Hand-over after the visit to the fruit growers' co-operative.

They need a self-driving orchard carrier with a bed that lifts and tips. Pickers now push barrows, and tractors are too wide between the trees. The co-operative runs its own fleet and pays for its own repairs, so its mechanics want standard wear parts and access without special tools. We plan 200 a year.

**Work**
- Carry 300 kg, including four crates of 520 x 365 mm laid flat side by side, loaded from either side or the rear.
- Load at no more than 700 mm; raise the bed floor to at least 900 mm, for their trailers; tip to at least 40 degrees.
- Follow a worker on foot, obey a remote control, or drive itself, at 4.5 km/h or more.
- Climb and hold a 10 degree slope fully loaded, and turn round between trees.
- Work 4 hours on a charge, and recharge overnight from a 230 V socket.

**Limits**
- 1,300 mm wide, 1,800 mm long and 1,250 mm high when travelling; at least 110 mm of ground clearance.
- No more than 400 kg empty, for their transport trailer.
- It must take the wheels they stock: 18 x 8.50-10, 460 mm across, six bolts on a 139.7 mm circle.
- Rain, dust, wet grass and low branches.

**Safety**
- One button stops everything. A dead machine must be pushable, and its bed must still rise for repair.
- They ask for EN 1570-1 on the rising bed.

**Money**
They'll pay about EUR 19,000 each, so it should cost us under EUR 11,000 to build.

Our works cuts, folds, welds, machines and coats metal. Regular suppliers do castings, forgings, pressings, extrusions, plastics, rubber, composites, printed parts, hydraulics and electronics.

**Design reasoning**

## What 300 kg between trees means

I allow 350 kg for the machine, so it weighs 650 kg loaded, or 6,380 N. On a 10 degree slope gravity takes 1,110 N. Wet grass, at a rolling coefficient of 0.08, takes another 500 N. The drive must therefore push 1,610 N continuously. The bed and its frame add about 100 kg to the payload, so the lift raises 400 kg.

## Turning without steering gear

Steered wheels need room to swing, and with tyres about 200 mm wide they would take it from the bed. They also add knuckles, rods and an actuator to buy and repair. I fix all four wheels and steer by driving the two sides differently. A wheelbase of 815 mm, shorter than the 970 mm track, keeps the scrubbing moment down.

On ground with a friction of 0.6, turning on the spot takes 0.6 x 6,380 x 0.4075 = 1,560 N m. That is 1,610 N a side over the track, or 370 N m at the wheels, and about 430 N m with rolling drag. The price is scuffed turf and tyre wear.

## One motor a side, two chains

Four hub drives would mean four motors, reducers, brakes and drivers. The cost aim decides for one set a side, with chains to both wheels. Whichever wheel grips can then use the whole torque.

Each 1.5 kW motor gives 4.8 N m, and 12 N m at peak. A 25:1 planetary reducer and 13:26 sprockets make 50:1. At 90% efficiency that is 216 N m rated and 540 N m peak a side. Rated thrust is 2 x 216 / 0.23 = 1,880 N against 1,610 N needed. Turns draw on the peak. At 3,000 rpm the wheels turn at 60 rpm, or 5.2 km/h. The 8 N m brakes hold 2 x 8 x 50 / 0.23 = 3,480 N.

If one wheel takes all the peak torque, its chain pulls 540 / 0.0659 = 8.2 kN. Chain 10B-1 breaks at 22.2 kN. There is no idler: each axle housing slides 18 mm in slots, pushed by an M8 jack screw, which takes up two links of wear from outside.

The stub axles are 30 mm 42CrMo4 in sealed 6206 bearings. A rear wheel carries about 180 kg. Its weight and a side force of 0.6 of it bend the axle at the outer bearing by 355 N m, or 134 MPa. A front axle takes more at its inner bearing, where the 8.2 kN chain pull acts on a 54 mm lever: 443 N m, or 167 MPa, plus 102 MPa of torsion. The housings are sand-cast iron, turned and drilled; 800 a year pay for a pattern but not for a die.

## Lifting straight up from a low floor

Parallel swing arms are simpler, but over this lift they would carry the load about 190 mm along the robot. A scissor pinned at its rear ends raises the bed straight, and folds to 80 mm between its pins.

The arms are 804 mm between end pins. One 50 mm hydraulic cylinder pushes on a tube between the inner arms. It uses 150 mm of its 160 mm stroke, which swings them from 5.7 to 40.6 degrees and lifts the bed 443 mm. The start is worst: the bed rises 4.07 mm per millimetre of stroke, so the cylinder needs 400 x 9.81 x 4.07 = 16.0 kN, wherever the load lies on the bed. At 90 bar it gives 17.7 kN; the pack's 120 bar gives 23.6 kN, which leaves room for friction.

With the load centred, that push bends each inner arm by about 0.9 kN m. S355 box tube of 30 x 50 x 3 takes this at 170 MPa. A load at the front or to one side bends an arm more; that, and fatigue at the tube's welds, must be worked out before release. The outer arms' front rollers press upward, not down, so they run in folded channels, as the inner arms' rollers do. The pivots are 20 mm pins in PTFE-lined bushes, which need no grease.

## Tipping over the rear edge

The bed hinges on the lift frame, and a second 50 mm cylinder tips it 46 degrees. An even load needs 370 x 9.81 x 0.488 = 1,770 N m. The lever is 125 mm at the start, so the force is 14.2 kN. The load can pass over the hinge, so this cylinder drives both ways through a load-holding valve.

Two electric spindles of this force would each need a motor, brake and driver. One 0.8 kW power pack serves both cylinders through a hand-operated selector. The cost is that a person must choose between lift and tip.

## A bed that opens on three sides

The bed is 864 mm between the gates and 1,079 mm long, which takes the crates as 730 x 1,040. Floor and headboard are one folded 1.5 mm sheet on box-section bearers. The side gates open 90 degrees and the tailgate 130 degrees, all on wire stays that keep them off the tyres. The side gates, about 11 kg each, also lift off: ball-lock pins hold their hinges, and the stays' ends on the posts. The side hoops slide down 130 mm on locking gas springs.

## Folded steel and formed skins for 200 a year

Press tools for hull and gates would not pay back, so these are laser-cut, folded and welded S235, with S355 for the scissor's arms, the lift frame and other highly loaded members. Thicker doublers back the 2.5 mm hull sides at the axles.

Large covers are vacuum-formed ASA, which needs only single-sided forms and draft. Four smaller kinds of cover are injection moulded; three of them need screw bosses inside. Those four tools are the part of the covers that strains the cost aim most.

## Power, leads and stopping

A 51.2 V, 55 Ah battery lies low between the axles. The charger is on board. Leads and hoses follow two perforated rails inboard of the chains. The tipping cylinder's hoses climb one scissor arm in clamps and end in a loop that the lift only slackens.

The stop button, the radio's stop relay and a contact on the brake release lie in series. They feed the contactor, the pump relay, the valves and the motor drivers' safe-torque-off inputs, so stopping needs no processor. The bed moves only while one of its switches is held. By the cylinders' sensors, the controller halts the descent with at least 120 mm left over the tyres until the switch is pressed again: the lift 85 mm above its pads, as an open side gate hangs only 37 mm above the tyres, and the tipped bed, whose side gates must be shut, at 28 degrees for the rear tyres and at 3 for the front ones. For following, a spring reel pays out a wire that the worker holds; its length and angle steer the robot. Cameras, satellite antenna and computer serve self-driving.

## Building and repairing it

The hull is welded and its pivots bored in line before coating. Hubs, drives and chains go in first, then battery and hydraulics, covers, scissor, lift frame, bed, cowl and wheels.

For repair, two pins in the lower channels hold the lift up, and a prop holds the tipped bed at 30 degrees. A hand pump raises either without power. Pulling one knob frees both brakes.

## Check against the brief

Four changes called for below are not yet in the model. It still has sprockets of our own design, and it lacks the safety scanners, the folding skirt and the side gates' switches.

- **Payload and crates:** the crates fit, and 300 kg spread evenly is met by calculation for static strength, at 170 of 355 MPa in the arms; uneven loads are to be worked out, then tested.
- **Loading from three sides:** to be tested. An open side gate hangs level and reaches about 430 mm past its hinge even with its hoop down, so a loader would have to reach over it with up to 75 kg, some 710 mm to the near crate's middle. Both side gates therefore lift off, on quick-release pins at hinges and stays. Then only the tyres are in the way, and the reach is 586 - 182 = 404 mm. The gate must be back on before the robot drives, as nothing else holds the crates on that side.
- **Heights and tip:** met: 600 mm loading (at most 700), 1,043 mm raised (at least 900), 46 degrees with the lift down (at least 40).
- **Envelope:** met: about 1,175 of 1,300 mm wide, 1,607 of 1,800 mm long over the tailgate's lugs, 1,097 of 1,250 mm high with hoops up, 125 mm clearance against 110.
- **Mass:** 300 kg was the estimate, and the sum of the pieces is nearer 345 kg. Under 400 kg either way; to be weighed.
- **Speed:** met, 5.2 km/h against 4.5.
- **Slope:** met by calculation, with rated thrust 17% above the need, and brakes that hold 3,480 N against gravity's 1,110 N.
- **Turning:** to be tested. It takes about 430 of the 540 N m at a friction of 0.6; grippier ground and repeated loaded turns may overtax the motors. The peak is used up at a friction of about 0.78, so the motors' heating, and a higher reduction or stronger motors, are to be worked out before release. The turn sweeps a circle of about 2.1 m; the co-operative must tell us the width between its trees.
- **Four hours:** 2,816 Wh at an estimated mean of 600 W gives 4.7 h; to be tested.
- **Overnight charge:** met, about 6 h at 10 A.
- **Stocked wheels:** met for size and bolt circle: 460 mm across, six bolts on 139.7 mm. The axle's 35 mm end stands 12 mm into the wheel's centre, so centre hole and offset are to be tried on their wheels.
- **Following, remote and self-driving:** equipment fitted; remote control is to be tested, following and self-driving are missed so far. Only the computer's cameras see a person in the way, even a worker who falls while leading it. Before it follows anyone or drives itself, safety-rated scanners must stop the drives without the computer, with a field shorter than the wire when following. Their place, and whether tall grass trips them, are to be worked out.
- **Stop, pushing and raising without power:** provided, to be tested under load.
- **EN 1570-1:** missed. The arms pass each other at 8 mm, and the frame passes the hull's edge at 3.5 mm. The gates come down to 70 mm above the tyres, or 37 mm when open, too little for an arm, so the bed's controls are hold-to-run and halt the descent with at least 120 mm left there. A bed tipped with a side gate open leaves less than that at any angle, and only the user's care prevents it so far. A switch at each side gate must bar tipping and driving unless that gate is shut. Between hull and lift frame, only the held switch and slow descent protect a hand so far. No robot may be delivered until a folding skirt closes that gap at every height, yet unclips by hand for the lock pins and the battery; the room it needs when folded is to be worked out.
- **Rain, dust and branches:** sealed units and floor drains; to be tested.
- **Repairs:** bearings, chains and bushes are standard, and the chain slippers are 50 mm lengths of stock 20 x 10 mm strip, which a mechanic can saw and drill. Standard wear parts are missed at the sprockets, which are made to our drawings. From the first series on, stock 10B-1 sprockets, bored and keyed, must replace them. The wheel sprockets' stock hubs are only about half as long as ours, so their keys under peak torque are to be worked out, as is the room for the hubs. The chains need oil and tensioning, and the battery is reached only with the lift raised; access is to be tested with their mechanics.
- **Cost:** not costed; whether a robot stays under EUR 11,000 has to be worked out before release. Fixed wheels, one motor a side, one power pack, folded sheet and formed covers serve it; the safety scanners will weigh heavily against it.

design.py (build123d, millimetres) builds the pieces and their assembly, and ends with product, the parts list, where each made piece names the folder of its shop programs. Its other words: bodies: what moves as one, the first standing still; joins: how the copies of a body hold; joints: a tree, each at 0 in the pose drawn; stops: copies that meet at the end of a range; loops: pins that close a linkage; couples: gears, screws, belts and cables; rolls: how it runs on the floor; cables: drawn only; order: each copy with the way it comes from, and how far; show: about six seconds of the product at work; along: threaded on before the wire is fixed; slings: cloth or cord fast to two bodies; carries: the load of its use; yearly: how many are made in a year; spec: the ratings, loads, sizes and flows of such a product; drives: what moves each axis; tools: tool points with their payload; unit: two parts of one bought reducer or screw. Part 1 of 5:

FILE: design.py
"""Orchard transport robot: skid-steered electric carrier with a scissor lift and a tipping bed.

x runs to the robot's left, y to its rear, z up. Hull and cowl pieces are drawn in these axes.
"""
from functools import cache
from math import acos, asin, atan2, cos, degrees, hypot, pi, radians, sin, tan

from build123d import *


SIDES = (1, -1)  # left, right
BASE = (Align.CENTER, Align.CENTER, Align.MIN)
TOP = (Align.CENTER, Align.CENTER, Align.MAX)
CUT = Mode.SUBTRACT

# Cowl skin: one side profile, symmetric about COWL_Z, runs through shoulders, light strips and corner caps
WALL, SKIN_T, TRIM_T, MOULDED = 4, 3, 2, 2.5  # walls of formed and moulded covers
CORNER_R, BOSS_R, LAND = 1.5, 0.8, 1  # in mouldings: inside corners, the roots of bosses, the least height of a rim
EDGE_BREAK = 0.3  # on the free edges of sheets that are too large to tumble
COWL_Z, NOSE_Y, COWL_REAR = 706, -938, -520
NOSE_HALF, COWL_HALF, SLOPE, DRAFT = 92, 176, 19, 2
NOSE_R, KNEE_R = 35, 23
KNEE_Y = NOSE_Y + (COWL_HALF - NOSE_HALF) / tan(radians(SLOPE))
FACE_Y, FACE_FLAT, FACE_R = -930, 130, 950
DECK_Z, SHOULDER_X = 792, (368, 403)
SHELL_X = SHOULDER_X[0] - 0.5  # the shoulders are pieces of their own
DECK = Plane((0, FACE_Y, DECK_Z), x_dir=(1, 0, 0), z_dir=(0, -sin(radians(SLOPE)), cos(radians(SLOPE))))
CHIN = Plane((0, NOSE_Y, COWL_Z - NOSE_HALF), x_dir=(-1, 0, 0), z_dir=(0, -sin(radians(SLOPE)), -cos(radians(SLOPE))))
DIAMOND_Z, DIAMOND_PITCH, DIAMOND = 709, (31, 19), (40, 37)
DIAMOND_DEPTHS = {0: (5, 5, 5, 4.5, 3.5), 1: (5, 5, 4, 2.5), 2: (4.5, 3.5, 2.5, 1.5)}  # by row, from the middle outward
RECESS = (5, 90)  # depth, radius
NOTCH = (344, -123)  # where the hull enters the shell
HATCH_X, HATCH_S, LATCH_S, SEAM, HINGE_GAP = 165, (16, 243), 16, 1.5, 5
HATCH_NOTCH = (45, 27)  # the hatch is cut back round its latch
FINGER, HATCH_FINGER_X, PANEL_FINGER_X = (22, 12), 28, 272  # notches by which the hatch and the right panel are lifted
HATCH_OPEN, PANEL_OPEN = 120, 135  # past upright, so that they stay open
LAP, BOND = 0.15, 0.1  # play between the skins and the cowl frame, and on a formed face
PANEL = ((192, 18), (352, 44), (342, 228), (192, 228))
PANEL_HINGE_X, PANEL_HINGE_S, HINGE_HOLE = (218, 320), PANEL[2][1] + SEAM / 2, (8, 10)
CATCH_AT = (228, 47)
KEY_AT, STOP_AT, BUTTON_AT, CONTROL_D = (226, 154), (320, 152), (280, 74), 22.3
ROCKERS_AT, ROCKER_HOLE = [(-x, 154) for x in (225, 270, 315)], (21, 37)
CHIN_SCREWS, CHIN_WASHER = [(s * x, v) for s in SIDES for x, v in ((196, 133), (332, 185))], (20, 5.3, 1)
LENS_X, LENS_W = 405, 47
CAP_X, CAP_FACE, CAP_REAR, CAP_BLEND = 454, 503, -565, 80
CAP_NOSE, CAP_KNEE = (-852, 55), (-690, 122)  # corners of the cap's flat face: y, half height
COVER = ((-772, 42), (-652, 81), (-510, 81))  # side cover: y, half height
COVER_H, COVER_SCREWS, COVER_SWITCH = 15, [(-720, 0), (-630, 48), (-630, -48)], -574
SWITCH_ROOM, ROCKER_DEEP = (28, 44), 28  # behind a side cover's switch
POD_Y, POD_FRONT, POD_REAR, POD_X, POD_Z = -600, -60, 75, 50, (12, 31, 45, 63)  # heights of plinth, band, waist and cap
POD_SCREWS, POD_LEAD, POD_EYE, POD_SEAT, POD_STEP = [(s * 32, 0) for s in SIDES], (0, 20), 23, 36, 34
POD_COVE = (0.8, 1.2)  # it begins so far below the band's foot and ends so far above it
ROOF = Plane((0, POD_Y, COWL_Z + COWL_HALF + (POD_Y - KNEE_Y) * tan(radians(DRAFT))), x_dir=(1, 0, 0), z_dir=(0, -sin(radians(DRAFT)), cos(radians(DRAFT))))
CAMERA_Y, CAMERA_Z, CAMERA_BODY, CAMERA = -897, 580, (232, 44, 112), (128, 22, 16)  # the housing ends 112 down the chin
CAMERA_SCREWS = [(s * 88, 88) for s in SIDES]
CAMERA_LEAD = (0, 92)

# Bumper
BUMPER_X, BUMPER_Y, BUMPER_FLAT, BUMPER_END, BUMPER_KNEE = 357, -825, 126, -705, 297
BUMPER_FOOT, ARCH = (-548, 125), (110, 200, 31)  # arch: half width at the top and at the foot, height
SLOT_Z, SLOT_Y, SLOT_END = (397, 404, 436, 458), -775, -731
PAD_X, PAD_H, POCKET_X, POCKET_Z = (136, 228), 14, 181, 343
EDGE_R, ROOT_R = 8, 4  # outside and inside corners of the formed sheet
GUIDE_Z, GUIDE_SCREW_X, GUIDE_AXIS = 420, 21, 17

# Bed, symmetric about BED_Y
BED_Y, POST_Y, POST_X, POST = 77, 553, 445, 30
FLOOR_Z, RIM_Z, BED_T = 598, 882, 1.5
SKIN_X, SKIN_EDGE, SKIN_FACE, SKIN_HALF, SKIN_FLAT = 478, 490, 508, 570, 126
TRIM_Y, TRIM_HALF, TRIM_H = (-488, 575), 82, 7
HOOP_D, HOOP_WALL, HOOP_R, HOOP_Z = 22, 2, 40, 1086
HOOP_X, HOOP_Y, HOOP_FOOT, HOOP_TRAVEL = 458, 360, 738, 130
SIDE_HOOP = [(-HOOP_Y, HOOP_FOOT), (-HOOP_Y, HOOP_Z), (HOOP_Y, HOOP_Z), (HOOP_Y, HOOP_FOOT)]
FRONT_HOOP = [(-POST_X, RIM_Z - 20), (-POST_X, 997), (-258, HOOP_Z), (258, HOOP_Z), (POST_X, 997), (POST_X, RIM_Z - 20)]

# Wheels: 18 x 8.50-10 tyres on 10 x 7 rims, six bolts on a 139.7 circle
AXLE_Y, AXLE_Z, WHEEL_X = (-425, 390), 230, 485
LUGS, WHEEL_PCD, BOLT_ANGLE, DISC_X, DISC_T = 22, 139.7, 45, 470, 4

# Hull
SIDE_X, SIDE_T, FLOOR_T, COVER_T, SHELF_T, SHEET_T, PLATE_T, HEAVY_T = 340, 2.5, 2, 1.5, 2, 3, 6, 8  # thicknesses
INNER_X = SIDE_X - SIDE_T
DOUBLER_X = INNER_X - PLATE_T
HULL_FRONT, HULL_REAR, HULL_LOW, HULL_TOP, LEDGE_Z = -697, 535, 125, 495, 534
HULL_LINE = [(HULL_FRONT, LEDGE_Z), (HULL_FRONT, 299), (-431, HULL_LOW), (488, HULL_LOW), (HULL_REAR, 172), (HULL_REAR, 465)]
FLOOR = HULL_LOW + 3 + FLOOR_T  # top of the floor plate
FRONT_WALL, REAR_WALL, ON_RAILS = HULL_FRONT + 3, HULL_REAR - 3, FLOOR + 8  # outer faces of the walls, top of the mounting rails
BAND_Y, BAND_Z, DRAIN = -372, 405, (44, 8)
DRIVE_WALL_X, SHELF_Z, BRACKET_Z = 268, 330, 381
RAIL, RAIL_LONG, RAIL_SHORT, RAIL_END = (20, ON_RAILS - FLOOR), 260, 140, 15  # mounting rails
BATTERY_Y, BATTERY, BATTERY_RAIL_X = -220, (460, 260, 225), 245
DRIVER_AT, DRIVER_RAIL, PACK_Y, PACK_RAIL = (155, 110), 75, 395, 76
BATTERY_SCREWS, DRIVER_SCREWS, PACK_SCREWS = ([(a * x, b * y) for a in SIDES for b in SIDES] for x, y in (
    (BATTERY_RAIL_X, RAIL_LONG / 2 - RAIL_END), (DRIVER_RAIL, RAIL_SHORT / 2 - RAIL_END), (RAIL_SHORT / 2 - RAIL_END, PACK_RAIL)))
SHELF_UNITS = {"Charger": (180, -612, 215), "Converter": (0, -645, 110), "Contactor": (-10, -565, 80), "Main fuse": (-230, -560, 110)}  # x, y, screws apart
EARTH_AT, EARTH_T, SHELF_REAR, WING_Y = (270, -515), 0.8, -525, -350
ISOLATOR_AT, ISOLATOR_SCREWS, INLET_AT, RELEASE_AT = (-136, 335), [(0, -24), (0, 24)], (150, 335), (0, 335)  # x, z on the rear wall
RELEASE_PULL, RELEASE_L = 30, 85
PUMP_PIVOT, PUMP_SWING, PUMP_PORT = (76, 97), 20, 60  # the hand pump's lever on the power pack (y, z), and the port for its handle in the rear wall
OILER_AT, SIGHT_AT = (288, 370), (297, 350)  # nipple that oils the chains, and the plug through which they are seen
CLINCH = {5: (6.4, 8.7, 2), 6: (8.7, 11, 4)}  # self-clinching nuts: hole, body, height
LEDGE = (40, 6)  # angle under the cowl
COWL_BOLTS = [(s * 315, y) for s in SIDES for y in (-640, -560)]
VALVE_AT, LEVER_Y, LEVER_UP, LEVER_DOWN = (-255, 430), -640, 10, -14
LAMP_AT, LAMP_T, LAMP_LEAD, REEL_LEAD_X, REEL_SCREWS = (346, 464), 4, (300, 425), 90, [(s * 35, -730) for s in SIDES]

# Drive: 25:1 in the reducer, 2:1 in the chains (ISO 606 10B-1)
DRIVE_AT = (242, 288)  # here the chains close with 104 and 40 links, each with 0.7 to 0.8 of slack
PITCH, ROLLER_D, TOOTH_W, TEETH_SMALL, TEETH_LARGE, REDUCTION = 15.875, 10.16, 9, 13, 26, 25
TOOTH_RELIEF = (2, 7.5)  # each side of a tooth's tip: across, down
CHAIN_W, CHAIN_H = 19.6, 14.8  # over the pins and over the plates; the joining links stand 4.1 further out, toward the other chain
SPROCKET_X, SPROCKET_W, SPROCKET_HUB = 281, 28.5, (44, 48)
CHAIN_X = (SPROCKET_X + TOOTH_W / 2, SPROCKET_X + SPROCKET_W + TOOTH_W / 2)  # to the front axle, to the rear axle
HUB_STUB = DOUBLER_X - CHAIN_X[1] - TOOTH_W / 2  # one wheel sprocket, turned round, serves both chains
HUB_START = SPROCKET_X - HUB_STUB
AXLE_D, AXLE_START, SEAL_D, FLANGE_SEAT, FLANGE_T, RIM_PILOT = 30, HUB_START + 1, 38, 35, 12, 12
HUB_BEARING, HUB_BEARING_X = (AXLE_D, 62, 16), (DOUBLER_X, 414)
HUB_SPIGOT, HUB_PCD, HUB_END, NOSE_L = 80, 112, 440, 32
HUB_BOLTS = [(HUB_PCD / 2 * cos(radians(a)), HUB_PCD / 2 * sin(radians(a))) for a in (65, 115, 245, 295)]
TAKE_UP = (2, 16)  # each axle slides so far toward and away from the drive shaft: 32 of chain, or two links
SLOT_PLAY, SKIN_PLAY = 0.4, 1.6  # the doublers guide the spigots; the openings in the hull's sides are so much wider still
HOUSING_FLAT, JACK_X, JACK_Z, JACK_L = 60, 348.5, 208, 50  # a jack screw bears on a flat of each housing and takes its chain's pull
JACK_BLOCK, JACK_BLOCK_X, JACK_OFF = (16, 25), (DOUBLER_X - 2.5, 358), 76  # its block: section, ends, distance from the axle
JACKS = [(y + way * JACK_OFF, way) for y, way in zip(AXLE_Y, SIDES)]  # y of each block, and the side of the axle on which it stands
SLIPPER, SLIPPER_SCREW = (20, 50, 10), (12, 4)  # width, length, thickness, which leaves 4 or more under the taut chain; its screws from the middle, their seat's height
HOUSING_D = (138, 81, 74, 56)  # flange, root of the barrel, nose, cored bore
SHAFT_D, SHAFT_X, CAP_SPIGOT, DRIVE_BEARING = 25, (226, 353), 76, (25, 52, 15)
BEARING_FLOAT = 3  # behind the drive shaft's outer bearing: a wave spring takes up the welded hull's scatter there
AXLE_KEY, SHAFT_KEY = (272, 56), (227.5, 110)  # 8 x 7 keys: start, length
REDUCER_PILOT, REDUCER_PCD, REDUCER_FLANGE, MOTOR_PCD, MOTOR_Z, BRAKE_Z, BRAKE_PCD = 110, 150, 14, 130, -105, -205, 88
REDUCER_SEAT = REDUCER_PILOT + 0.05
DRIVE_TIES = [(165, 362), (345, 362)]
MOTOR_NM, MOTOR_PEAK, MOTOR_RPM, EFFICIENCY = 4.8, 12, 3000, 0.9

# Covers over the hull's bays, and the rails that carry them and the leads
GUARD_Z, GUARD_T, GUARD_TAB, GUARD_TABS, REAR_TAB_X = 376, 1.2, (52, 42), (205, 420), 85  # a tab's length and its hole's place; y of those under the chain guards
GUARD_REAR = 498  # the rear lamp's lead rises behind it
CABLE_RAIL_Y, CABLE_RAIL, CABLE_RAIL_NUTS = -105, (488, 92, 26), (-225, -115, 115, 225)  # its middle; length, height, flange
BAY_Y, MOTOR_COVER, RAM_SLOT = (-518, -85, 139), (228, 115), (45, 94, 270)  # edges of the first two covers; half width and front of the third; half width, front and rear of the cylinder's slot
COVER_NUT_X, LAP_SCREWS = DRIVE_WALL_X + 12, [(s * 120, 127) for s in SIDES]

# Scissor, lift frame and cylinders
PIVOT_Y, PIVOT_Z, ARM, ARM_TUBE = 470, (420, 500), 804, (30, 50, 3)
ARM_ANGLE = degrees(asin((PIVOT_Z[1] - PIVOT_Z[0]) / ARM))
INNER_ARMS = Pos(0, PIVOT_Y, PIVOT_Z[0]) * Rot(-ARM_ANGLE, 0, 0)
OUTER_ARMS = Pos(0, PIVOT_Y, PIVOT_Z[1]) * Rot(ARM_ANGLE, 0, 0)
PIN_D, PIN_L, BOSS_D, BOSS_HOLE, BOSS_L, BUSH_D = 20, 40, 34.8, 35, 34, 23
PILOT = 20  # a pivot pin's shoulder goes so deep into its boss and carries the bending there; the thread only keeps it in
PIN_X, END_PLAY, BUSH_FLANGE = DRIVE_WALL_X - PIN_L, 1.5, 1.5  # the pins' heads bear at PIN_X; the play takes up the scatter of the welded frames
BUSH_L, BUSH_BOSS_L = (11.5, 25), PIN_L - END_PLAY - BUSH_FLANGE  # a flanged and a plain bush (ISO 3547) share each boss; a cylinder's eye has a plain one
ARM_X = (247, DRIVE_WALL_X + BOSS_L / 2)  # inner, outer
ROLLER, STUD, ROLLER_X = (40, 20), (18, 17.5, 36.5), 304  # KR 40 track roller; its stud: diameter, plain length, whole length
CHANNEL, TRACK_Y, FRAME_X, FRAME_Y = (30, 49, 4), (-370, -90), 334, (-461, 543)
FRAME_TOP = PIVOT_Z[1] + ROLLER[0] / 2 + CHANNEL[2]
FRAME_TUBES, RAM_TUBE_Y, FRAME_TUBE_H, NOTCH_SHIFT, BUFFER_X = (-441, 523), 45, 40, 45, 250
FRAME_TUBE, RAM_TUBE = (40, FRAME_TUBE_H, 2.5), (100, FRAME_TUBE_H, 3)
LOCK_X, LOCK_Y, STOW_Y = INNER_X - 19, -180, -104  # a lock pin goes in 14 ahead of the raised lift's roller, which is then lowered onto it; it is kept behind the roller
REST, REST_PAD, BED_PAD = (30, 20, 2), (25, 80, 10), (80, 25, 4)  # the lowered lift frame lies on four pads, the bed on two
REST_Y, REST_TOP = (-305, REAR_WALL - FLOOR_T - REST_PAD[1] / 2), FRAME_TOP - CHANNEL[1] - REST_PAD[2]
PROP_X, PROP_PIVOT, PROP_L, PROP_HALF = 315, (-48, 541), 348, 15  # it holds the tipped bed at 30 degrees
PROP_FORK, PROP_HOLE = 10, 10.1  # between its two lugs; their holes
ROLLER_Y = PIVOT_Y - ARM * cos(radians(ARM_ANGLE))
CROSSING = ((PIVOT_Y + ROLLER_Y) / 2, sum(PIVOT_Z) / 2)
LIFT_TUBE, LIFT_EYE, TIES, TIE_TUBE = 235, (-262, -50), (700, (70, 680)), (25, 2)
RAM, STROKE, BORE, EYE_W, BAR = 300, 150, 50, 27, 90  # closed length, stroke, bore, width of the eyes, working pressure
PORT_Z = (52, 225)  # under the piston, over it
LIFT_VALVE, DUMP_VALVE = (-50, 18, 125), (-68, 170)  # on the barrels: x, half depth, top of the coil; x, face with the hoses' ports
CLAMP, HOSE_D, HOSE_PITCH = (36, 30, 33), 12, 20  # twin hose clamp, DIN 3015-3 size 1
ARM_CLAMPS, ARM_TAB_Z = (130, 320, 500, 670), 20  # along the right inner arm; their tabs' height above its middle
ARM_TAB_X, FRAME_TAB_Z = ARM_TUBE[0] / 2 - ARM_X[0], FRAME_TOP + 1.5 * RAM_TUBE[2]
SPARE = 10  # stroke left under each piston when its load lies on the pads
LIFT_TOP = (INNER_ARMS * Pos(0, *LIFT_EYE)).position
LIFT_FOOT = Vector(0, LIFT_TOP.Y - (RAM ** 2 - (LIFT_TOP.Z - 158) ** 2) ** 0.5, 158)
DUMP_PIVOT, DUMP_TOP = (565, PIVOT_Z[1]), Vector(0, 360, 558)
DUMP_FOOT = Vector(0, DUMP_TOP.Y - (RAM ** 2 - (DUMP_TOP.Z - 455) ** 2) ** 0.5, 455)
LUG_X, LUG_HOLE, FOOT_HOLE = PIN_L / 2 - PLATE_T, PIN_D + 0.1, PIN_D + 0.2
BASE_TUBE, BASE_TUBE_Y = (50, 60, 4), -45

# Bed frame and gates
BEARER, BEARER_HALF, BEARERS, RAM_BEARER_Y, SILL_X = (40, 30, 2), 475, (-518, -260, 50, 518), 425, 353
BEAM, RAM_BEARER, SILL, LIP = (40, 30, 3), (80, 30, 3), (30, 40, 3), 15
BRACKET_X = (254, 270)  # the bed's hinge: inner faces of the lift frame's bracket and of the bed's lug
BEARER_Z = FLOOR_Z - BEARER[1]
BED_X, POST_TOP = POST_X - POST / 2, (RIM_Z + 2.5, RIM_Z - 11.5)
GATE_X, GATE_LOW, GATE_HALF, GATE_RAIL_Z, RIB_Y = 432, FLOOR_Z + 4, 535, 752, 495
GATE_PIVOT, TAIL_PIVOT, TAIL_HINGE_X, HINGE_T, HINGE_PLAY = (464, 540), (640, 580), 380, 5, 1.5
LATCH_Y, LATCH_HOLE, TAPE = 512, (10.6, 12), (2, 25)  # holes on the bed and on the gates
GATE_LIP = SKIN_FACE - SKIN_T - TAPE[0]
LUG_Y, TAIL_TOP, REAR_POST_Y = BEARERS[-1] - BEARER[0] / 2, RIM_Z - 1, BED_Y + POST_Y
BUSH_HOLE, STRUT_TOP, STRUT_BODY, STRUT_BUTTON = 27, 1048, (18, 820, 1022), (1033, 3)  # the release button's height and travel
GATE_OPEN, GATE_STOP, GATE_STOP_Z, TAIL_STOP = 90, (64, 20), 858, (422, 866)  # an open side gate hangs level on two stays, clear of the tyres
STAY_X, STAY_Z, STAY_Y, STAY_D, STAY_PIN = 472, (830, 800), (GATE_HALF, GATE_HALF + 20), 3, (8, 4)  # z and y: on the gate, on the post
TAIL_OPEN, TAIL_STAY_DROP = 130, 20  # two more of those stays, set so much lower, keep the open tailgate off the tyres through the whole tip
TAIL_STAY_SHIFT = (POST_Y - POST_X, REAR_POST_Y - POST_X)  # from a side gate's stay to the tailgate's: inward, rearward

# Cowl frame and controller
FRAME_T, CARRIER_X, WEB_X, FLOOR_X = 2, (380, 458), 178, 365
BOX_AT, BOX, BOARD, BOARD_HOLES = (0, -605), (170, 120, 50), (130, 85, 1.6), [(x, y) for x in (-60, 60) for y in (-37.5, 37.5)]
BOARD_PLUGS = [(-56, 22), (55, 4), (-10, 36), (-19, -35), (-44, 36), (28, 36), (55, -12),  # supply, drivers, outputs, inputs, computer, stop button, receiver
               (38, 36), (55, 16), (55, 28)]  # brake release, battery's bus, computer's bus
BOX_SCREWS = [(x, y) for x in (-72, 72) for y in (-20, 20)]
LID_SCREWS, BOARD_Z = [(a * (BOX[0] / 2 - 7), b * (BOX[1] / 2 - 7)) for a in SIDES for b in SIDES], 13
COMPUTER_AT, RECEIVER_AT, COWL_LEADS = (0, 720), (-260, 720), [(s * 130, -560) for s in SIDES]
COMPUTER_SCREWS, RECEIVER_SCREWS = [(x, z) for x in (-60, 60) for z in (-40, 40)], [(0, -30), (0, 30)]


# ---------------------------------------------------------------- sketches and places

def outline(points):
    """A closed sketch through the points; a third number rounds that corner."""
    with BuildSketch() as sketch:
        turn = sum(a[0] * b[1] - a[1] * b[0] for a, b in zip(points, [*points[1:], points[0]]))
        Polygon(*[p[:2] for p in (points if turn > 0 else points[::-1])], align=None)
        for p in points:
            if len(p) > 2 and p[2]:
                fillet(sketch.vertices().sort_by_distance((p[0], p[1], 0))[0], p[2])
    return sketch.sketch


def turn_at(points, k):
    """The angle by which a line of points turns to the left at point k."""
    a, b, c = (Vector(*points[(k + j) % len(points)][:2]) for j in (-1, 0, 1))
    return atan2((b - a).cross(c - b).Z, (b - a).dot(c - b))


def shifted(points, by):
    """An open line moved to its left; the radii of its corners follow."""
    moved = []
    for k, p in enumerate(points):
        a, b = (points[k - 1], p) if k else (p, points[1])
        way = atan2(b[1] - a[1], b[0] - a[0])
        turn = turn_at(points, k) if 0 < k < len(points) - 1 else 0
        reach = by / cos(turn / 2)
        radius = [p[2] - by if turn > 0 else p[2] + by] if len(p) > 2 else []
        moved.append((p[0] - reach * sin(way + turn / 2), p[1] + reach * cos(way + turn / 2), *radius))
    return moved


def folded(points, thickness, radius=None):
    """The section of a folded sheet that lies to the left of the line; radius is the inside radius of all bends."""
    if radius:
        points = [(*p, radius + thickness * (turn_at(points, k) > 0)) if 0 < k < len(points) - 1 else p for k, p in enumerate(points)]
    return outline([*points, *shifted(points, thickness)[::-1]])


def both(half):
    """A line of points, followed by its mirror image about the first axis."""
    return [*half, *[(p[0], -p[1], *p[2:]) for p in half[::-1]]]


def mirrored(half):
    """A line of points, followed by its mirror image about the second axis."""
    return [*half, *[(-p[0], *p[1:]) for p in half[::-1]]]


def span(x, y, z, mode=Mode.ADD):
    """A block between two values on each axis."""
    with Locations((sum(x) / 2, sum(y) / 2, sum(z) / 2)):
        return Box(abs(x[1] - x[0]), abs(y[1] - y[0]), abs(z[1] - z[0]), mode=mode)


def rod(diameter, start, end, mode=Mode.ADD):
    """A cylinder from one point to another; a number stands for a point on the z axis."""
    a, b = (Vector(p) if isinstance(p, (tuple, Vector)) else Vector(0, 0, p) for p in (start, end))
    with Locations(Plane(a, z_dir=b - a)):
        return Cylinder(diameter / 2, (b - a).length, align=BASE, mode=mode)


def ring_of(diameter, count, start=0, about=(0, 0)):
    """Points evenly spaced on a circle."""
    angles = [radians(start + 360 * k / count) for k in range(count)]
    return [(about[0] + diameter / 2 * cos(a), about[1] + diameter / 2 * sin(a)) for a in angles]


def facing(point, way):
    """A place whose z axis points along way."""
    return Plane(point, z_dir=way).location


def facet(a, b, c):
    """The plane through three points, its normal to the side from which they run anticlockwise."""
    return Plane(a, z_dir=(Vector(b) - Vector(a)).cross(Vector(c) - Vector(a)))


def creases(solid):
    """The edges at which two faces meet at an angle."""
    normals = {}
    for face in solid.faces():
        for edge in face.edges():
            normals.setdefault(edge, []).append(face.normal_at(edge @ 0.5))
    return [edge for edge, pair in normals.items() if pair[0].get_angle(pair[-1]) > 3]


def level(solid, z):
    """The edges that lie at that height."""
    return [e for e in solid.edges() if all(abs((e @ t).Z - z) < 0.01 for t in (0, 0.5, 1))]


def boss_roots(solid, places):
    """The edges at which the screw bosses at those places meet their wall."""
    around = lambda e, x, y: all(3.8 < hypot((e @ t).X - x, (e @ t).Y - y) < 4.6 for t in (0, 0.25, 0.5))
    return [e for e in creases(solid) if (e @ 0.5).Z > 1 and any(around(e, *place) for place in places)]


# ---------------------------------------------------------------- cowl skin

COWL_SIDE = Plane.YZ.shift_origin((0, 0, COWL_Z))


def cowl_line(inset=0, rear=COWL_REAR):
    """The cowl's side profile (y, height above COWL_Z), from the top rear round the nose to the bottom rear."""
    tail = COWL_HALF + (rear - KNEE_Y) * tan(radians(DRAFT))
    return shifted(both([(rear, tail), (KNEE_Y, COWL_HALF, KNEE_R), (NOSE_Y, NOSE_HALF, NOSE_R)]), inset)


def diamonds(inset):
    """The dimples of the face's relief, which fade toward its edges."""
    dimples = []
    for row in range(-2, 3):
        for k, depth in enumerate(DIAMOND_DEPTHS[abs(row)]):
            x = (2 * k + row % 2) * DIAMOND_PITCH[0]
            lean = asin(max(x - FACE_FLAT, 0) / FACE_R)
            w, h = (size / 2 * (depth + 4) / depth for size in DIAMOND)
            sunk = inset * hypot(1, 2 * depth / DIAMOND[0], 2 * depth / DIAMOND[1])
            with BuildPart() as dimple:
                loft([outline([(w, 0), (0, h), (-w, 0), (0, -h)]).face(), Vertex(0, 0, -depth - 4)], ruled=True)
            if (row, k) != (2, 0):  # the finger recess stands there
                dimples += [Pos(s * x, FACE_Y + FACE_R * (1 - cos(lean)), DIAMOND_Z + row * DIAMOND_PITCH[1]) * Rot(0, 0, s * degrees(lean))
                            * Rot(90, 0, 0) * Pos(0, 0, 4 - sunk) * dimple.part for s in (SIDES if x else (1,))]
    return dimples


@cache
def cowl_form(inset):
    """The solid form of the cowl between its shoulders, running on past its trim lines."""
    reach, rear = SHELL_X + 50, COWL_REAR + 20
    line = cowl_line(inset, rear)
    with BuildPart() as middle:
        with BuildSketch(Plane.XY.offset(COWL_Z)):
            with BuildLine():
                Line((0, FACE_Y + inset), (FACE_FLAT, FACE_Y + inset))
                bow = CenterArc((FACE_FLAT, FACE_Y + FACE_R), FACE_R - inset, -90, 16)
                Polyline(bow @ 1, ((bow @ 1).X, rear), (0, rear), (0, FACE_Y + inset))
            make_face()
            mirror(about=Plane.YZ)
        extrude(amount=200, both=True)
        roof = (line[2][0], line[1][1] - (line[1][0] - line[2][0]) * tan(radians(DRAFT)))
        extrude(COWL_SIDE * outline([line[0], roof, line[3][:2], *line[4:]]), amount=reach, both=True, mode=Mode.INTERSECT)
        split(bisect_by=DECK.offset(-inset), keep=Keep.BOTTOM)
        front = [e for e in middle.edges() if e.bounding_box().max.Y < FACE_Y + 50 and e.bounding_box().size.X > 50]
        fillet([e for e in front if e.center().Z > COWL_Z], 10 - inset)
        front = [e for e in middle.edges() if e.bounding_box().max.Y < FACE_Y + 50 and e.bounding_box().size.X > 50]
        fillet([e for e in front if e.center().Z < COWL_Z], 24 - inset)
    with BuildPart() as recess:  # for a finger under the hatch's latch: a shallow scoop
        with Locations((0, FACE_Y + RECESS[0] - RECESS[1], DECK_Z - 8)):
            Sphere(RECESS[1] + inset, rotation=(0, 0, -90))
    with BuildPart() as form:
        add(middle.part)
        add(recess.part, mode=CUT)
        fillet([e for e in creases(form.part) if abs(e.center().X) < 50 and e.center().Y < FACE_Y + 30], EDGE_R - inset)
        add(diamonds(inset), mode=CUT)
    return form.part


def shoulder_form(inset):
    """The solid form of a shoulder: it stands on its outer rim, its length along x."""
    wide = SHOULDER_X[1] - SHOULDER_X[0]
    with BuildPart() as form:
        extrude(outline(cowl_line(inset - 0.13 * bool(inset), COWL_REAR + 20)), amount=wide - inset, taper=0.6)
        fillet([e for e in form.faces().sort_by(Axis.Z)[-1].edges() if e.center().X < COWL_REAR], 6 - inset)
        split(bisect_by=Plane((BACK_Y - 0.5, 0, 0), z_dir=(1, 0, tan(radians(3)))), keep=Keep.BOTTOM)
    return form.part


def make_cowl_shoulder():
    """Its flange closes the step down to the face and the deck."""
    top, knee, nose = cowl_line(14, COWL_REAR + 20)[:3]
    front = FACE_Y + 41
    with BuildPart() as part:
        add(shoulder_form(0))
        add(shoulder_form(WALL), mode=CUT)
        opening = outline(both([top, knee, (front, nose[1] + (front - nose[0]) * tan(radians(SLOPE)), 20)]))
        extrude(opening, amount=60, mode=CUT)
    return part.part


def hatch_outline(gap=0):
    front, rear, x, notch = HATCH_S[0] - gap, HATCH_S[1] + (HINGE_GAP if gap else 0), HATCH_X + gap, HATCH_NOTCH[0] - gap
    half = [(notch, HATCH_NOTCH[1] - gap, 5 - gap), (notch, front, 3.5 + gap), (x, front, 4 + gap), (x, rear, 4 + gap)]
    return outline(mirrored(half))


def panel_outline(side, gap=0):
    corners = shifted([(*p, 6) for p in (PANEL[-1], *PANEL, PANEL[0])], -gap)[1:-1]
    return outline([(side * x, s, r) for x, s, r in corners])


def finger_notch(x, edge):
    """A notch in a lid's front edge, which lies at that height on the deck."""
    half, deep = FINGER[0] / 2, FINGER[1]
    return outline([(x - half, edge - 5), (x + half, edge - 5), (x + half, edge + deep, 8), (x - half, edge + deep, 8)])


def panel_notch():
    (x0, s0), (x1, s1) = PANEL[:2]
    return finger_notch(-PANEL_FINGER_X, round(s0 + (s1 - s0) * (PANEL_FINGER_X - x0) / (x1 - x0)))


def hatch_lid():
    with BuildSketch() as lid:
        add(hatch_outline())
        add([finger_notch(s * HATCH_FINGER_X, HATCH_NOTCH[1]) for s in SIDES], mode=CUT)
    return lid.sketch


def hinge_holes(side, leaf):
    """Where the screws of a switch panel's hinges stand on the deck: leaf 1 is fixed, -1 moves."""
    return [(side * x + s * HINGE_HOLE[0], PANEL_HINGE_S + leaf * HINGE_HOLE[1]) for x in PANEL_HINGE_X for s in SIDES]


def notch_outline():
    x, y = NOTCH
    return outline([(-x, 100), (-x, y, 10), (x, y, 10), (x, 100)])


def make_cowl_shell():
    with BuildPart() as part:
        add(cowl_form(0))
        add(cowl_form(WALL), mode=CUT)
        span((-SHELL_X, SHELL_X), (NOSE_Y - 10, COWL_REAR), (0, 1000), Mode.INTERSECT)
        for window in (hatch_outline(SEAM), *(panel_outline(s, SEAM) for s in SIDES)):
            extrude(DECK * window, amount=6, both=True, mode=CUT)
        extrude(ROOF.offset(-2 * COWL_HALF) * notch_outline(), amount=25, both=True, mode=CUT)
        for plane, diameter, points in ((CHIN, 7, CHIN_SCREWS + CAMERA_SCREWS), (CHIN, 14, [CAMERA_LEAD]), (ROOF, 6, POD_SCREWS),
                                        (ROOF, 14, [POD_LEAD]), (DECK, 5, [(0, LATCH_S), *hinge_holes(1, 1), *hinge_holes(-1, 1)])):
            with BuildSketch(plane.offset(1)):
                with Locations(*points):
                    Circle(diameter / 2)
            extrude(amount=-WALL - 2, mode=CUT)
    return part.part


@cache
def cap_form(inset):
    """The solid form of a corner cap: its axis x, its middle plane z = 0."""
    rear, (ny, nz), (ky, kz) = CAP_REAR + 20, CAP_NOSE, CAP_KNEE
    line = cowl_line(inset, rear)
    facets = [facet((CAP_FACE, ny, nz), (CAP_X + 10, NOSE_Y, 0), (CAP_FACE, ny, -nz))]
    for s in SIDES:
        slope = [(CAP_FACE, ny, s * nz), (CAP_FACE, ky, s * kz), (CAP_X + 14, NOSE_Y + 20, s * (NOSE_HALF + 7))]
        roof = [(CAP_FACE, ky, s * kz), (CAP_FACE, rear, s * kz), (CAP_FACE - 18, rear, s * (COWL_HALF + 4))]
        facets += [facet(*slope[::s]), facet(*roof[::s])]
    with BuildPart() as crown:
        span((CAP_X - 60, CAP_FACE - inset), (NOSE_Y - 20, rear + 20), (-COWL_HALF - 30, COWL_HALF + 30))
        for plane in facets:
            split(bisect_by=plane.offset(-inset), keep=Keep.BOTTOM)
        fillet([e for e in creases(crown.part) if e.center().X > CAP_X - 55 and NOSE_Y - 19 < e.center().Y < rear + 19 and abs(e.center().Z) < COWL_HALF + 29], CAP_BLEND - inset)
    with BuildPart() as form:
        for x, draft in ((CAP_X - 10, -0.4), (CAP_FACE, 1.8)):
            with BuildSketch(Plane.YZ.offset(x)):
                add(outline(shifted(line, draft)))
        loft(ruled=True)
        add(crown.part, mode=Mode.INTERSECT)
        fillet([e for e in creases(form.part) if e.center().X > CAP_X + 5 and e.center().Y < rear - 1], EDGE_R - inset)
    return form.part


def switch_room(spare=0):
    """The way for the body of a side cover's switch (y, height above COWL_Z)."""
    y, z = (size / 2 + spare for size in SWITCH_ROOM)
    return outline([(COVER_SWITCH + dy, dz, 4) for dy, dz in both([(-y, z), (y, z)])])


def make_corner_cap():
    with BuildPart() as part:
        add(cap_form(0))
        add(cap_form(WALL), mode=CUT)
        span((CAP_X, CAP_FACE + 1), (NOSE_Y - 10, CAP_REAR), (-200, 200), Mode.INTERSECT)
        with BuildSketch(Plane.YZ.offset(CAP_FACE)):
            add(switch_room())
            with Locations(*COVER_SCREWS):
                Circle(3)
        extrude(amount=-WALL, mode=CUT)
    return part.part


# ---------------------------------------------------------------- bumper

BUMPER = Pos(0, KNEE_Y, COWL_Z - COWL_HALF - 4) * Rot(-SLOPE, 0, 0)  # its top edge runs under the chin, and it is drawn off along it


def on_bumper(x, proud=0):
    """A point (x, y) on the bumper's slanted face, or so far proud of it."""
    lean = (BUMPER_END - BUMPER_Y) / (BUMPER_X - BUMPER_FLAT)
    return x, BUMPER_Y + (abs(x) - BUMPER_FLAT) * lean - proud * hypot(1, lean)


def bumper_plan(z, inset, back=0, pads=False):
    """The bumper's plan at the height z, moved back; with pads, as it is below the slot."""
    half = [(BUMPER_FLAT, BUMPER_Y, 30)]
    if pads:
        half = [(PAD_X[0] - 16, BUMPER_Y, 8), (*on_bumper(PAD_X[0], PAD_H), 10), (*on_bumper(PAD_X[1], PAD_H), 10), (*on_bumper(PAD_X[1] + 8), 8)]
    half.append(on_bumper(BUMPER_X + 40))
    line = [(p[0], p[1] + back, *p[2:]) for p in shifted([*[(-p[0], *p[1:]) for p in half[::-1]], *half], inset)]
    return Plane.XY.offset(z) * outline([*line, (line[-1][0], -300), (line[0][0], -300)])


def bumper_hollows(inset):
    """The slot, which runs out at its ends, and the two screw pockets."""
    deep, end = SLOT_Y - BUMPER_Y, SLOT_END + inset
    walls = [[Vector(0, back, z + (z - lip) * (back - deep) / deep + way * inset * hypot(1, (z - lip) / deep)) for back in (-100, 80)]
             for lip, z, way in ((SLOT_Z[0], SLOT_Z[1], -1), (SLOT_Z[3], SLOT_Z[2], 1))]
    with BuildPart() as slot:
        span((10 - BUMPER_X, BUMPER_X - 10), (BUMPER_Y - 35, end), (walls[0][0].Z, walls[1][0].Z))
        extrude(bumper_plan(BUMPER_KNEE, inset, deep), amount=260, mode=CUT)
        fillet([e for e in slot.edges().filter_by(Axis.Z) if e.center().Y > SLOT_Y and abs(e.center().X) < 300], 20 + inset)
        for a, b in walls:
            extrude(bumper_plan(a.Z, 0, a.Y), amount=(b - a).length, dir=(b - a).normalized(), mode=CUT)
        fillet([e for e in creases(slot.part) if e.bounding_box().min.Y > SLOT_Y - 1 and abs(e.center().X) < BUMPER_X - 11], ROOT_R + inset)
    with BuildPart() as pocket:
        span((POCKET_X - 60, POCKET_X + 60), (BUMPER_Y - 30, SLOT_Y + inset), (POCKET_Z - 60, POCKET_Z + 70))
        for dx, dz, flare in ((-1, 0, 0.25), (1, 0, 0.45), (0, -1, 0.05), (0, 1, 0.42)):
            wall = Plane((POCKET_X + 14 * dx, SLOT_Y, POCKET_Z + 12 * dz), z_dir=(dx, flare, dz))
            split(bisect_by=wall.offset(inset), keep=Keep.BOTTOM)
        fillet([e for e in pocket.edges() if e.bounding_box().size.Y > 20], 6 + inset)
        fillet(pocket.faces().sort_by(Axis.Y)[-1].edges(), ROOT_R + inset)
    return [slot.part, pocket.part, pocket.part.mirror(Plane.YZ)]


@cache
def bumper_form(inset):
    """The solid form of the bumper, running on past its trim lines."""
    low, middle, top = 60, GUIDE_Z, 640
    knees = [(*on_bumper(x), BUMPER_KNEE) for x in (-BUMPER_X, -BUMPER_FLAT, BUMPER_FLAT, BUMPER_X)]
    with BuildPart() as keel:
        span((-450, 450), (-900, -250), (low, top))
        for a, b, x in zip(knees, knees[1:], (-BUMPER_X, 0, BUMPER_X)):
            split(bisect_by=facet(a, (x, *BUMPER_FOOT), b).offset(-inset), keep=Keep.BOTTOM)
        fillet([e for e in keel.edges() if low + 1 < e.center().Z < middle and -899 < e.center().Y < -251 and abs(e.center().X) < 449], 40 - inset)
    with BuildPart() as arch:
        roof = Plane((0, BUMPER_FOOT[0], BUMPER_FOOT[1] + ARCH[2]), x_dir=(1, 0, 0), z_dir=(0, -252, 122))
        edge = shifted([(-2 * ARCH[1] + ARCH[0], -2 * ARCH[2]), (-ARCH[0], 0), (ARCH[0], 0), (2 * ARCH[1] - ARCH[0], -2 * ARCH[2])], inset)
        extrude(roof * outline([*edge, (edge[-1][0], -200), (edge[0][0], -200)]), amount=330, both=True)
    with BuildPart() as form:
        extrude(bumper_plan(low, inset, pads=True), amount=middle - low)
        add(keel.part, mode=Mode.INTERSECT)
        fillet([e for e in creases(form.part) if -10 < e.center().Z - BUMPER_KNEE < 30 and abs(e.center().X) < BUMPER_X + 38 and e.center().Y < -600], EDGE_R - inset)
        extrude(bumper_plan(middle, inset), amount=top - middle)
        add(bumper_hollows(inset), mode=CUT)
        fillet([e for e in creases(form.part) if BUMPER_KNEE + 20 < e.center().Z < top - 1 and abs(e.center().X) < BUMPER_X and e.center().Y < -600], EDGE_R - inset)
        add(arch.part, mode=CUT)
    return BUMPER.inverse() * form.part


def make_bumper():
    rear = (BUMPER.inverse() * Pos(0, *BUMPER_FOOT)).position.Y
    with BuildPart() as part:
        add(bumper_form(0))
        add(bumper_form(WALL), mode=CUT)
        span((-BUMPER_X, BUMPER_X), (-400, rear), (-600, 0), Mode.INTERSECT)
        holes = [(s * POCKET_X, POCKET_Z, 7) for s in SIDES] + [(s * GUIDE_SCREW_X, GUIDE_Z, 5) for s in SIDES] + [(0, GUIDE_Z, 14)]
        for x, z, d in holes:
            rod(d, *((BUMPER.inverse() * Pos(x, SLOT_Y + dy, z)).position for dy in (-1, WALL + 1)), CUT)
    return part.part


# ---------------------------------------------------------------- gate skins

@cache
def skin_form(inset):
    """The solid form of a gate's skin: its rim lies on z = 0, its length along x."""
    high, edge = SKIN_FACE - SKIN_X, SKIN_EDGE - SKIN_X
    half = [(COWL_HALF + 1, -10), (COWL_HALF, edge, 10), (SKIN_FLAT, high, 20)]
    section = shifted(mirrored(half), inset)
    with BuildPart() as form:
        extrude(Plane.YZ * outline(section), amount=SKIN_HALF + 20, both=True)
        for s in SIDES:
            split(bisect_by=Plane((s * (SKIN_HALF - inset), 0, 0), z_dir=(s * cos(radians(5)), 0, sin(radians(5)))), keep=Keep.BOTTOM)
        ends = form.faces().sort_by(Axis.X)
        fillet([e for f in (ends[0], ends[-1]) for e in f.edges() if e.center().Z > -5], 9 - inset)
    return form.part


def make_gate_skin():
    with BuildPart() as part:
        add(skin_form(0))
        add(skin_form(SKIN_T), mode=CUT)
        split(bisect_by=Plane.XY)
    return part.part


@cache
def trim_form(inset):
    """The solid form of the bevelled panel on a gate's skin."""
    half, bevel = (TRIM_Y[1] - TRIM_Y[0]) / 2, 0.7
    with BuildPart() as form:
        for z in (-10, TRIM_H - inset):
            back = z * bevel + inset * hypot(1, bevel)
            with BuildSketch(Plane.XY.offset(z)):
                RectangleRounded(2 * (half - back), 2 * (TRIM_HALF - back), 12 - back)
        loft(ruled=True)
        fillet(form.faces().sort_by(Axis.Z)[-1].edges(), 5 - inset)
    return form.part


def make_gate_trim():
    with BuildPart() as part:
        add(trim_form(0))
        add(trim_form(TRIM_T), mode=CUT)
        split(bisect_by=Plane.XY)
    return part.part


@cache
def badge_form(inset):
    """The hatch's top face with the plinth of its badge; it lies as on the deck."""
    s0, s1 = HATCH_S[1] - 112, HATCH_S[1] - 4
    planes = [facet((-60, s0, 0), (60, s0, 0), (0, s1 - 26, 23)), facet((60, s1, 0), (-60, s1, 0), (0, s1 - 22, 23))]
    planes += [facet(*[(s * 62, s0, 0), (s * 74, s1, 0), (s * 40, s1 - 24, 23)][::s]) for s in SIDES]
    with BuildPart() as plinth:
        span((-90, 90), (s0 - 20, s1 + 10), (-10, 40))
        for plane in planes:
            split(bisect_by=plane.offset(-inset), keep=Keep.BOTTOM)
        fillet([e for e in plinth.edges() if e.center().Z > -5], 8 - inset)
    with BuildPart() as form:
        span((-HATCH_X - 60, HATCH_X + 60), (HATCH_S[0] - 60, HATCH_S[1] + 60), (-30, -inset))
        add(plinth.part)
    return form.part


def make_hatch():
    with BuildPart() as part:
        add(badge_form(0))
        add(badge_form(WALL), mode=CUT)
        extrude(hatch_lid(), amount=30, both=True, mode=Mode.INTERSECT)
    return part.part


# ---------------------------------------------------------------- light strips, side covers, panels, pod and camera housing

def lens_line(inset):
    """A light strip's line: up the slope from the nose, it stops short of the knee."""
    line = cowl_line(inset)
    end = Vector(*line[1][:2]) + (Vector(*line[2][:2]) - Vector(*line[1][:2])).normalized() * 4
    return both([(end.X, end.Y), line[2]])


def make_light_strip():
    with BuildPart() as part:
        extrude(Plane.YZ * folded(lens_line(0), WALL), amount=LENS_W)
    return part.part


def make_strip_filler():
    """Closes the ring behind a light strip."""
    with BuildPart() as part:
        with BuildSketch():
            RectangleRounded(LENS_W, COWL_REAR - KNEE_Y - 4, 2)
        extrude(amount=WALL)
    return part.part


def screw_boss(x, y, top, deep=0):
    """A moulded boss for a 4.2 tapping screw, from z = 0 up into a wall whose outside lies at top; a long one is cored from both ends."""
    taper, hole = tan(radians(0.7)), deep or top - MOULDED
    with Locations((x, y, 0)):
        Cone(3.9, 3.9 + top * taper, top - MOULDED + 1.5, align=BASE)
        Cone(1.75, 1.75 - hole * taper, hole, align=BASE, mode=CUT)
    if deep:
        with Locations((x, y, top)):
            Cone(2.3, 2.7, top - deep - 2, align=TOP, mode=CUT)


def cover_form(inset):
    """The side cover's solid form, with the well for its rocker switch: it stands on z = 0, its length along x."""
    with BuildPart() as form:
        for z, bevel in ((0, 0), (COVER_H - inset, 11 - inset * 11 / COVER_H)):
            line = shifted(both([(COVER[2][0] + 50, COVER[2][1]), (*COVER[1], 30), (*COVER[0], 22)]), bevel + inset * hypot(1, 11 / COVER_H))
            with BuildSketch(Plane.XY.offset(z)):
                add(outline(line))
        loft(ruled=True)
        split(bisect_by=Plane((COVER[2][0] - inset, 0, 0), z_dir=(1, 0, tan(radians(1)))), keep=Keep.BOTTOM)
        with BuildSketch(Plane.XY.offset(COVER_H)):
            with Locations((COVER_SWITCH, 0)):
                RectangleRounded(31 + 2 * inset, 53 + 2 * inset, 4 + inset)
        extrude(amount=-4 - inset, taper=DRAFT, mode=CUT)
        if inset:
            fillet([e for e in creases(form.part) if e.center().Z > 1 and e not in level(form.part, COVER_H - 4 - inset)], CORNER_R)
        else:
            fillet(level(form.part, COVER_H - 4), CORNER_R)
    return form.part


def make_side_cover():
    with BuildPart() as part:
        add(cover_form(0))
        add(cover_form(MOULDED), mode=CUT)
        for x, y in COVER_SCREWS:
            screw_boss(x, y, COVER_H)
        fillet(boss_roots(part.part, COVER_SCREWS), BOSS_R)
        with Locations((COVER_SWITCH, 0, 0)):
            Box(*ROCKER_HOLE, COVER_H, align=BASE, mode=CUT)
    return part.part


def switch_panel(side):
    with BuildPart() as part:
        with BuildSketch():
            add(panel_outline(side))
            with Locations(*hinge_holes(side, -1)):
                Circle(2.25, mode=CUT)
            if side > 0:
                with Locations(KEY_AT, STOP_AT, BUTTON_AT):
                    Circle(CONTROL_D / 2, mode=CUT)  # IEC 60947 panel holes
            else:
                with Locations(*ROCKERS_AT):
                    Rectangle(*ROCKER_HOLE, mode=CUT)
                add(panel_notch(), mode=CUT)
        extrude(amount=-WALL)
    return part.part


def make_left_panel():
    return switch_panel(1)


def make_right_panel():
    return switch_panel(-1)


def deck_line(inset, front=0):
    """The section of roof and deck (y, z), from the cowl's rear to front on the deck."""
    rise, fall = tan(radians(SLOPE)), tan(radians(DRAFT))
    roof = lambda y: COWL_Z + COWL_HALF + (y - KNEE_Y) * fall
    corner = FACE_Y + (roof(FACE_Y) - DECK_Z) / (rise - fall)
    nose = DECK.from_local_coords((0, front, 0))
    return shifted([(COWL_REAR + 20, roof(COWL_REAR + 20)), (corner, roof(corner)), (nose.Y, nose.Z)], inset)


def pod_corners(z, inset, rear):
    """The pod's plan at the height z: a blunt wedge, with draft about its waist."""
    back = inset + (z - POD_Z[2]) * tan(radians(1))
    corners = [(x, y, 7) for y, x in both([(rear, POD_X), (POD_FRONT + 22, POD_X), (POD_FRONT, 27)])][::-1]
    turn = 1 if turn_at(corners, 0) > 0 else -1
    return shifted([corners[-1], *corners, corners[0]], back * turn)[1:-1]


def pod_plan(z, inset, rear=POD_REAR):
    return Plane.XY.offset(z) * outline(pod_corners(z, inset, rear))


def under_pod():
    """What lies below the roof and the deck, in the pod's axes."""
    below = outline([*deck_line(0), (FACE_Y, 700), (COWL_REAR + 60, 700), (COWL_REAR + 60, deck_line(0)[0][1])])
    return extrude(ROOF.location.inverse() * (Plane.YZ * below), amount=150, both=True, mode=Mode.PRIVATE)

def pod_base_form(inset):
    """Plinth and band; the band runs on into the cap. Outside, a small cove joins them, and the plinth ends in an upright rim."""
    foot, plinth, band, (down, up) = -12, POD_Z[0] - inset * 0.4, MOULDED + 0.1 + inset, POD_COVE
    skirt = [(x, y, 7) for y, x in both([(POD_STEP - 1.5 - inset, POD_X + 24 - inset * 1.5), (POD_FRONT + 4 + inset, POD_X + 24 - inset * 1.5), (POD_FRONT - 29 + inset * 1.5, 44 - inset)])]
    neck = [pod_plan(plinth + (0 if inset else up), band, POD_STEP)]
    if not inset:
        for z, drop in ((plinth + (up - down) / 4, down / 4), (plinth - down, down)):  # each as wide as the plinth is so far below the band
            corners = [tuple(a + (b - a) * drop / (plinth - foot) for a, b in zip(*pair)) for pair in zip(pod_corners(plinth, band, POD_STEP), skirt[::-1])]
            neck.insert(0, Plane.XY.offset(z) * outline(corners))
    with BuildPart() as form:
        loft([Plane.XY.offset(foot) * outline(skirt), neck[0]], ruled=True)
        loft([neck[-1], pod_plan(POD_SEAT - inset, band, POD_STEP)], ruled=True)
        if inset:
            fillet(level(form.part, POD_SEAT - inset), CORNER_R)
        else:
            loft(neck)
            add(Pos(0, 0, LAND) * under_pod(), mode=CUT)
            extrude([f for f in form.faces().filter_by(GeomType.PLANE) if f.normal_at().Z < -0.9], amount=LAND, dir=(0, 0, -1))
    return form.part


def make_pod_base():
    with BuildPart() as part:
        add(pod_base_form(0))
        add([pod_base_form(MOULDED), under_pod()], mode=CUT)
        for x, y in POD_SCREWS:
            screw_boss(x, y, POD_SEAT, 13)
        fillet(boss_roots(part.part, POD_SCREWS), BOSS_R)
        rod(14, (*POD_LEAD, POD_SEAT - MOULDED), (*POD_LEAD, POD_SEAT), CUT)
        rod(12.2, (0, POD_FRONT, POD_EYE), (0, POD_FRONT + 8, POD_EYE), CUT)
    return part.part


def pod_cap_form(inset):
    *_, waist, top = POD_Z
    with BuildPart() as form:
        extrude(pod_plan(0, inset), amount=waist - inset * 0.3, taper=1)
        half = [(POD_REAR - 12, POD_X - 12), (POD_FRONT + 29, POD_X - 12), (POD_FRONT + 11, 20)]
        crown = [(x - inset * 0.5 * x / abs(x), y - inset * 0.5 * y / abs(y), 7 - inset) for y, x in both(half)]
        loft([pod_plan(waist - inset * 0.3, inset), Plane.XY.offset(top - inset) * outline(crown)], ruled=True)
        if inset:
            fillet(level(form.part, top - inset) + level(form.part, waist - inset * 0.3), CORNER_R)
    return form.part


def pod_step():
    """The cap's rim lies above the band in front, and comes down to the roof behind it."""
    side = [(-200, -50), (200, -50), (200, 0), (POD_STEP + 3, 0), (POD_STEP, POD_Z[1]), (-200, POD_Z[1])]
    return extrude(Plane.YZ * outline(side), amount=150, both=True, mode=Mode.PRIVATE)


def make_pod_cap():
    with BuildPart() as part:
        add(pod_cap_form(0))
        add([pod_cap_form(MOULDED), pod_step()], mode=CUT)
    return part.part


def camera_form(inset):
    """The camera housing's solid form, in the chin's axes."""
    wide, high, rear = CAMERA_BODY
    x, low = wide / 2 - inset, CAMERA_Z - high / 2 + inset
    with BuildPart() as form:
        with BuildSketch(Plane.XZ.offset(-CAMERA_Y - inset)):
            add(outline([(-x - 1, low + 70), (-x + 0.8, low, 18 - inset), (x - 0.8, low, 18 - inset), (x + 1, low + 70)]))
        extrude(amount=-100)
        fillet([e for e in form.faces().sort_by(Axis.Y)[0].edges() if e.center().Z < low + 60], 5 - inset)
        split(bisect_by=Plane(CHIN.from_local_coords((0, rear - inset, 0)), z_dir=CHIN.y_dir + CHIN.z_dir * tan(radians(DRAFT))), keep=Keep.BOTTOM)
        if inset:
            fillet([e for e in form.faces().sort_by(Axis.Y)[-1].edges() if e.center().Z < low + 60], CORNER_R)
        split(bisect_by=CHIN)
    return CHIN.location.inverse() * form.part


CAMERA_FACE = CHIN.location.inverse() * Plane((0, CAMERA_Y, CAMERA_Z), x_dir=(1, 0, 0), z_dir=(0, -1, 0)).location


def camera_window(inset=0):
    with BuildSketch() as window:
        SlotOverall(*(size + 0.2 - 2 * inset for size in CAMERA[:2]))
    return window.sketch


def make_camera_housing():
    with BuildPart() as part:
        add(camera_form(0))
        add(camera_form(MOULDED), mode=CUT)
        extrude(CAMERA_FACE * camera_window(), amount=-MOULDED, mode=CUT)
        for x, y in CAMERA_SCREWS:
            screw_boss(x, y, (CHIN.from_local_coords((x, y, 0)).Z - CAMERA_Z + CAMERA_BODY[1] / 2) / cos(radians(SLOPE)) + 0.2)
        add(camera_form(0), mode=Mode.INTERSECT)
        fillet(boss_roots(part.part, CAMERA_SCREWS), BOSS_R)
    return part.part


# ---------------------------------------------------------------- cowl frame, welded of aluminium sheet

BACK_Y = COWL_REAR - FRAME_T
BACK_HALF, FLOOR_R = COWL_HALF + 2, 20


def side_line(inset=0):
    """The dark band's section (x, height above COWL_Z), behind a corner cap."""
    x = CAP_FACE - WALL
    return shifted(both([(CARRIER_X[1] + 1, BACK_HALF + 2), (x - 17, BACK_HALF + 2), (x, CAP_KNEE[1])])[::-1], inset)


def floor_line(inset=0):
    """The underside of the cowl's floor (y, z), from its front edge to the back wall."""
    front = CHIN.from_local_coords((0, 66, -WALL))
    return shifted([(front.Y, front.Z), (front.Y + (front.Z - LEDGE_Z) / tan(radians(SLOPE)), LEDGE_Z), (BACK_Y, LEDGE_Z)], inset)


def cowl_back_sheet():
    right = [(x, z) for x, z in side_line()[1:-1]]
    with BuildPart() as part:
        with BuildSketch(Plane((0, COWL_REAR, COWL_Z), x_dir=(1, 0, 0), z_dir=(0, -1, 0))):
            add(outline([(x, max(-BACK_HALF, min(z, BACK_HALF - 0.5)), 3) for x, z in right + [(-x, -z) for x, z in right]]))
            for (x, z), screws in ((COMPUTER_AT, COMPUTER_SCREWS), (RECEIVER_AT, RECEIVER_SCREWS)):
                with Locations(*[(x + dx, z + dz - COWL_Z) for dx, dz in screws]):
                    Circle(2.25, mode=CUT)
        extrude(amount=FRAME_T)
    return part.part


def make_cowl_back():
    return dressed(cowl_back_sheet())


def make_cowl_floor():
    with BuildPart() as part:
        extrude(Plane.YZ * folded(floor_line(), FRAME_T, FLOOR_R), amount=FLOOR_X, both=True)
        box_screws = [(BOX_AT[0] + x, BOX_AT[1] + y) for x, y in BOX_SCREWS]
        for plane, diameter, points in ((CHIN.offset(-WALL), CLINCH[5][0], CHIN_SCREWS), (CHIN.offset(-WALL), 5, CAMERA_SCREWS), (CHIN.offset(-WALL), 22, [CAMERA_LEAD]),
                                        (Plane.XY.offset(LEDGE_Z + FRAME_T), 7.5, COWL_BOLTS), (Plane.XY.offset(LEDGE_Z + FRAME_T), 36, COWL_LEADS),
                                        (Plane.XY.offset(LEDGE_Z + FRAME_T), 4.5, box_screws)):
            with BuildSketch(plane):
                with Locations(*points):
                    Circle(diameter / 2)
            extrude(amount=-FRAME_T, mode=CUT)
    return part.part


def make_deck_frame():
    """Lies under the deck, and gives the hatch and the panels their ledges."""
    under = DECK.offset(-WALL)
    with BuildPart() as part:
        extrude(Plane.YZ * folded(deck_line(WALL, 16), FRAME_T, 2), amount=FLOOR_X, both=True)
        split(bisect_by=Plane.XZ.offset(-BACK_Y))
        with BuildSketch(under):
            add(outline([(-157, 0), (157, 0), (157, 264, 5), (-157, 264, 5)]))
            for s in SIDES:
                add(outline([(s * 190, 0), (s * 400, 0), (s * 400, 50), (s * 190, 16)]))
                add(outline([(s * x, v, 5) for x, v in ((200, 28), (344, 52), (339, 224), (200, 224))]))
                with Locations(*hinge_holes(s, 1)):
                    Circle(2.25)
            with Locations((-PANEL_FINGER_X, 47)):  # room for a fingertip under the right panel
                Circle(FINGER[0] / 2 + 2)
        extrude(amount=-FRAME_T, mode=CUT)
        with BuildSketch(ROOF.offset(-WALL)):
            with Locations(*POD_SCREWS):
                Circle(2.5)
            with Locations(POD_LEAD):  # wider than the shell's hole, so that the leads touch no metal
                Circle(11)
            with Locations(*[(s * 275, 0) for s in SIDES]):  # a driver reaches the cowl's bolts through these
                RectangleRounded(130, 104, 10)
        extrude(amount=-FRAME_T, mode=CUT)
    return part.part


def make_cowl_web():
    top, low = deck_line(WALL + FRAME_T, 60), floor_line(FRAME_T)
    rear = top[1][1] + (BACK_Y - top[1][0]) * tan(radians(DRAFT))
    with BuildPart() as part:
        with BuildSketch(Plane.YZ):
            add(outline([(BACK_Y, rear), (*top[1], 4), top[2], low[0], (*low[1], FLOOR_R), low[2]]))
            add(outline([(-560, 580, 20), (-560, 845, 20), (-675, 840, 20), (-835, 785, 20), (-835, 620, 20), (-700, 580, 20)]), mode=CUT)
        extrude(amount=FRAME_T / 2, both=True)
    return part.part
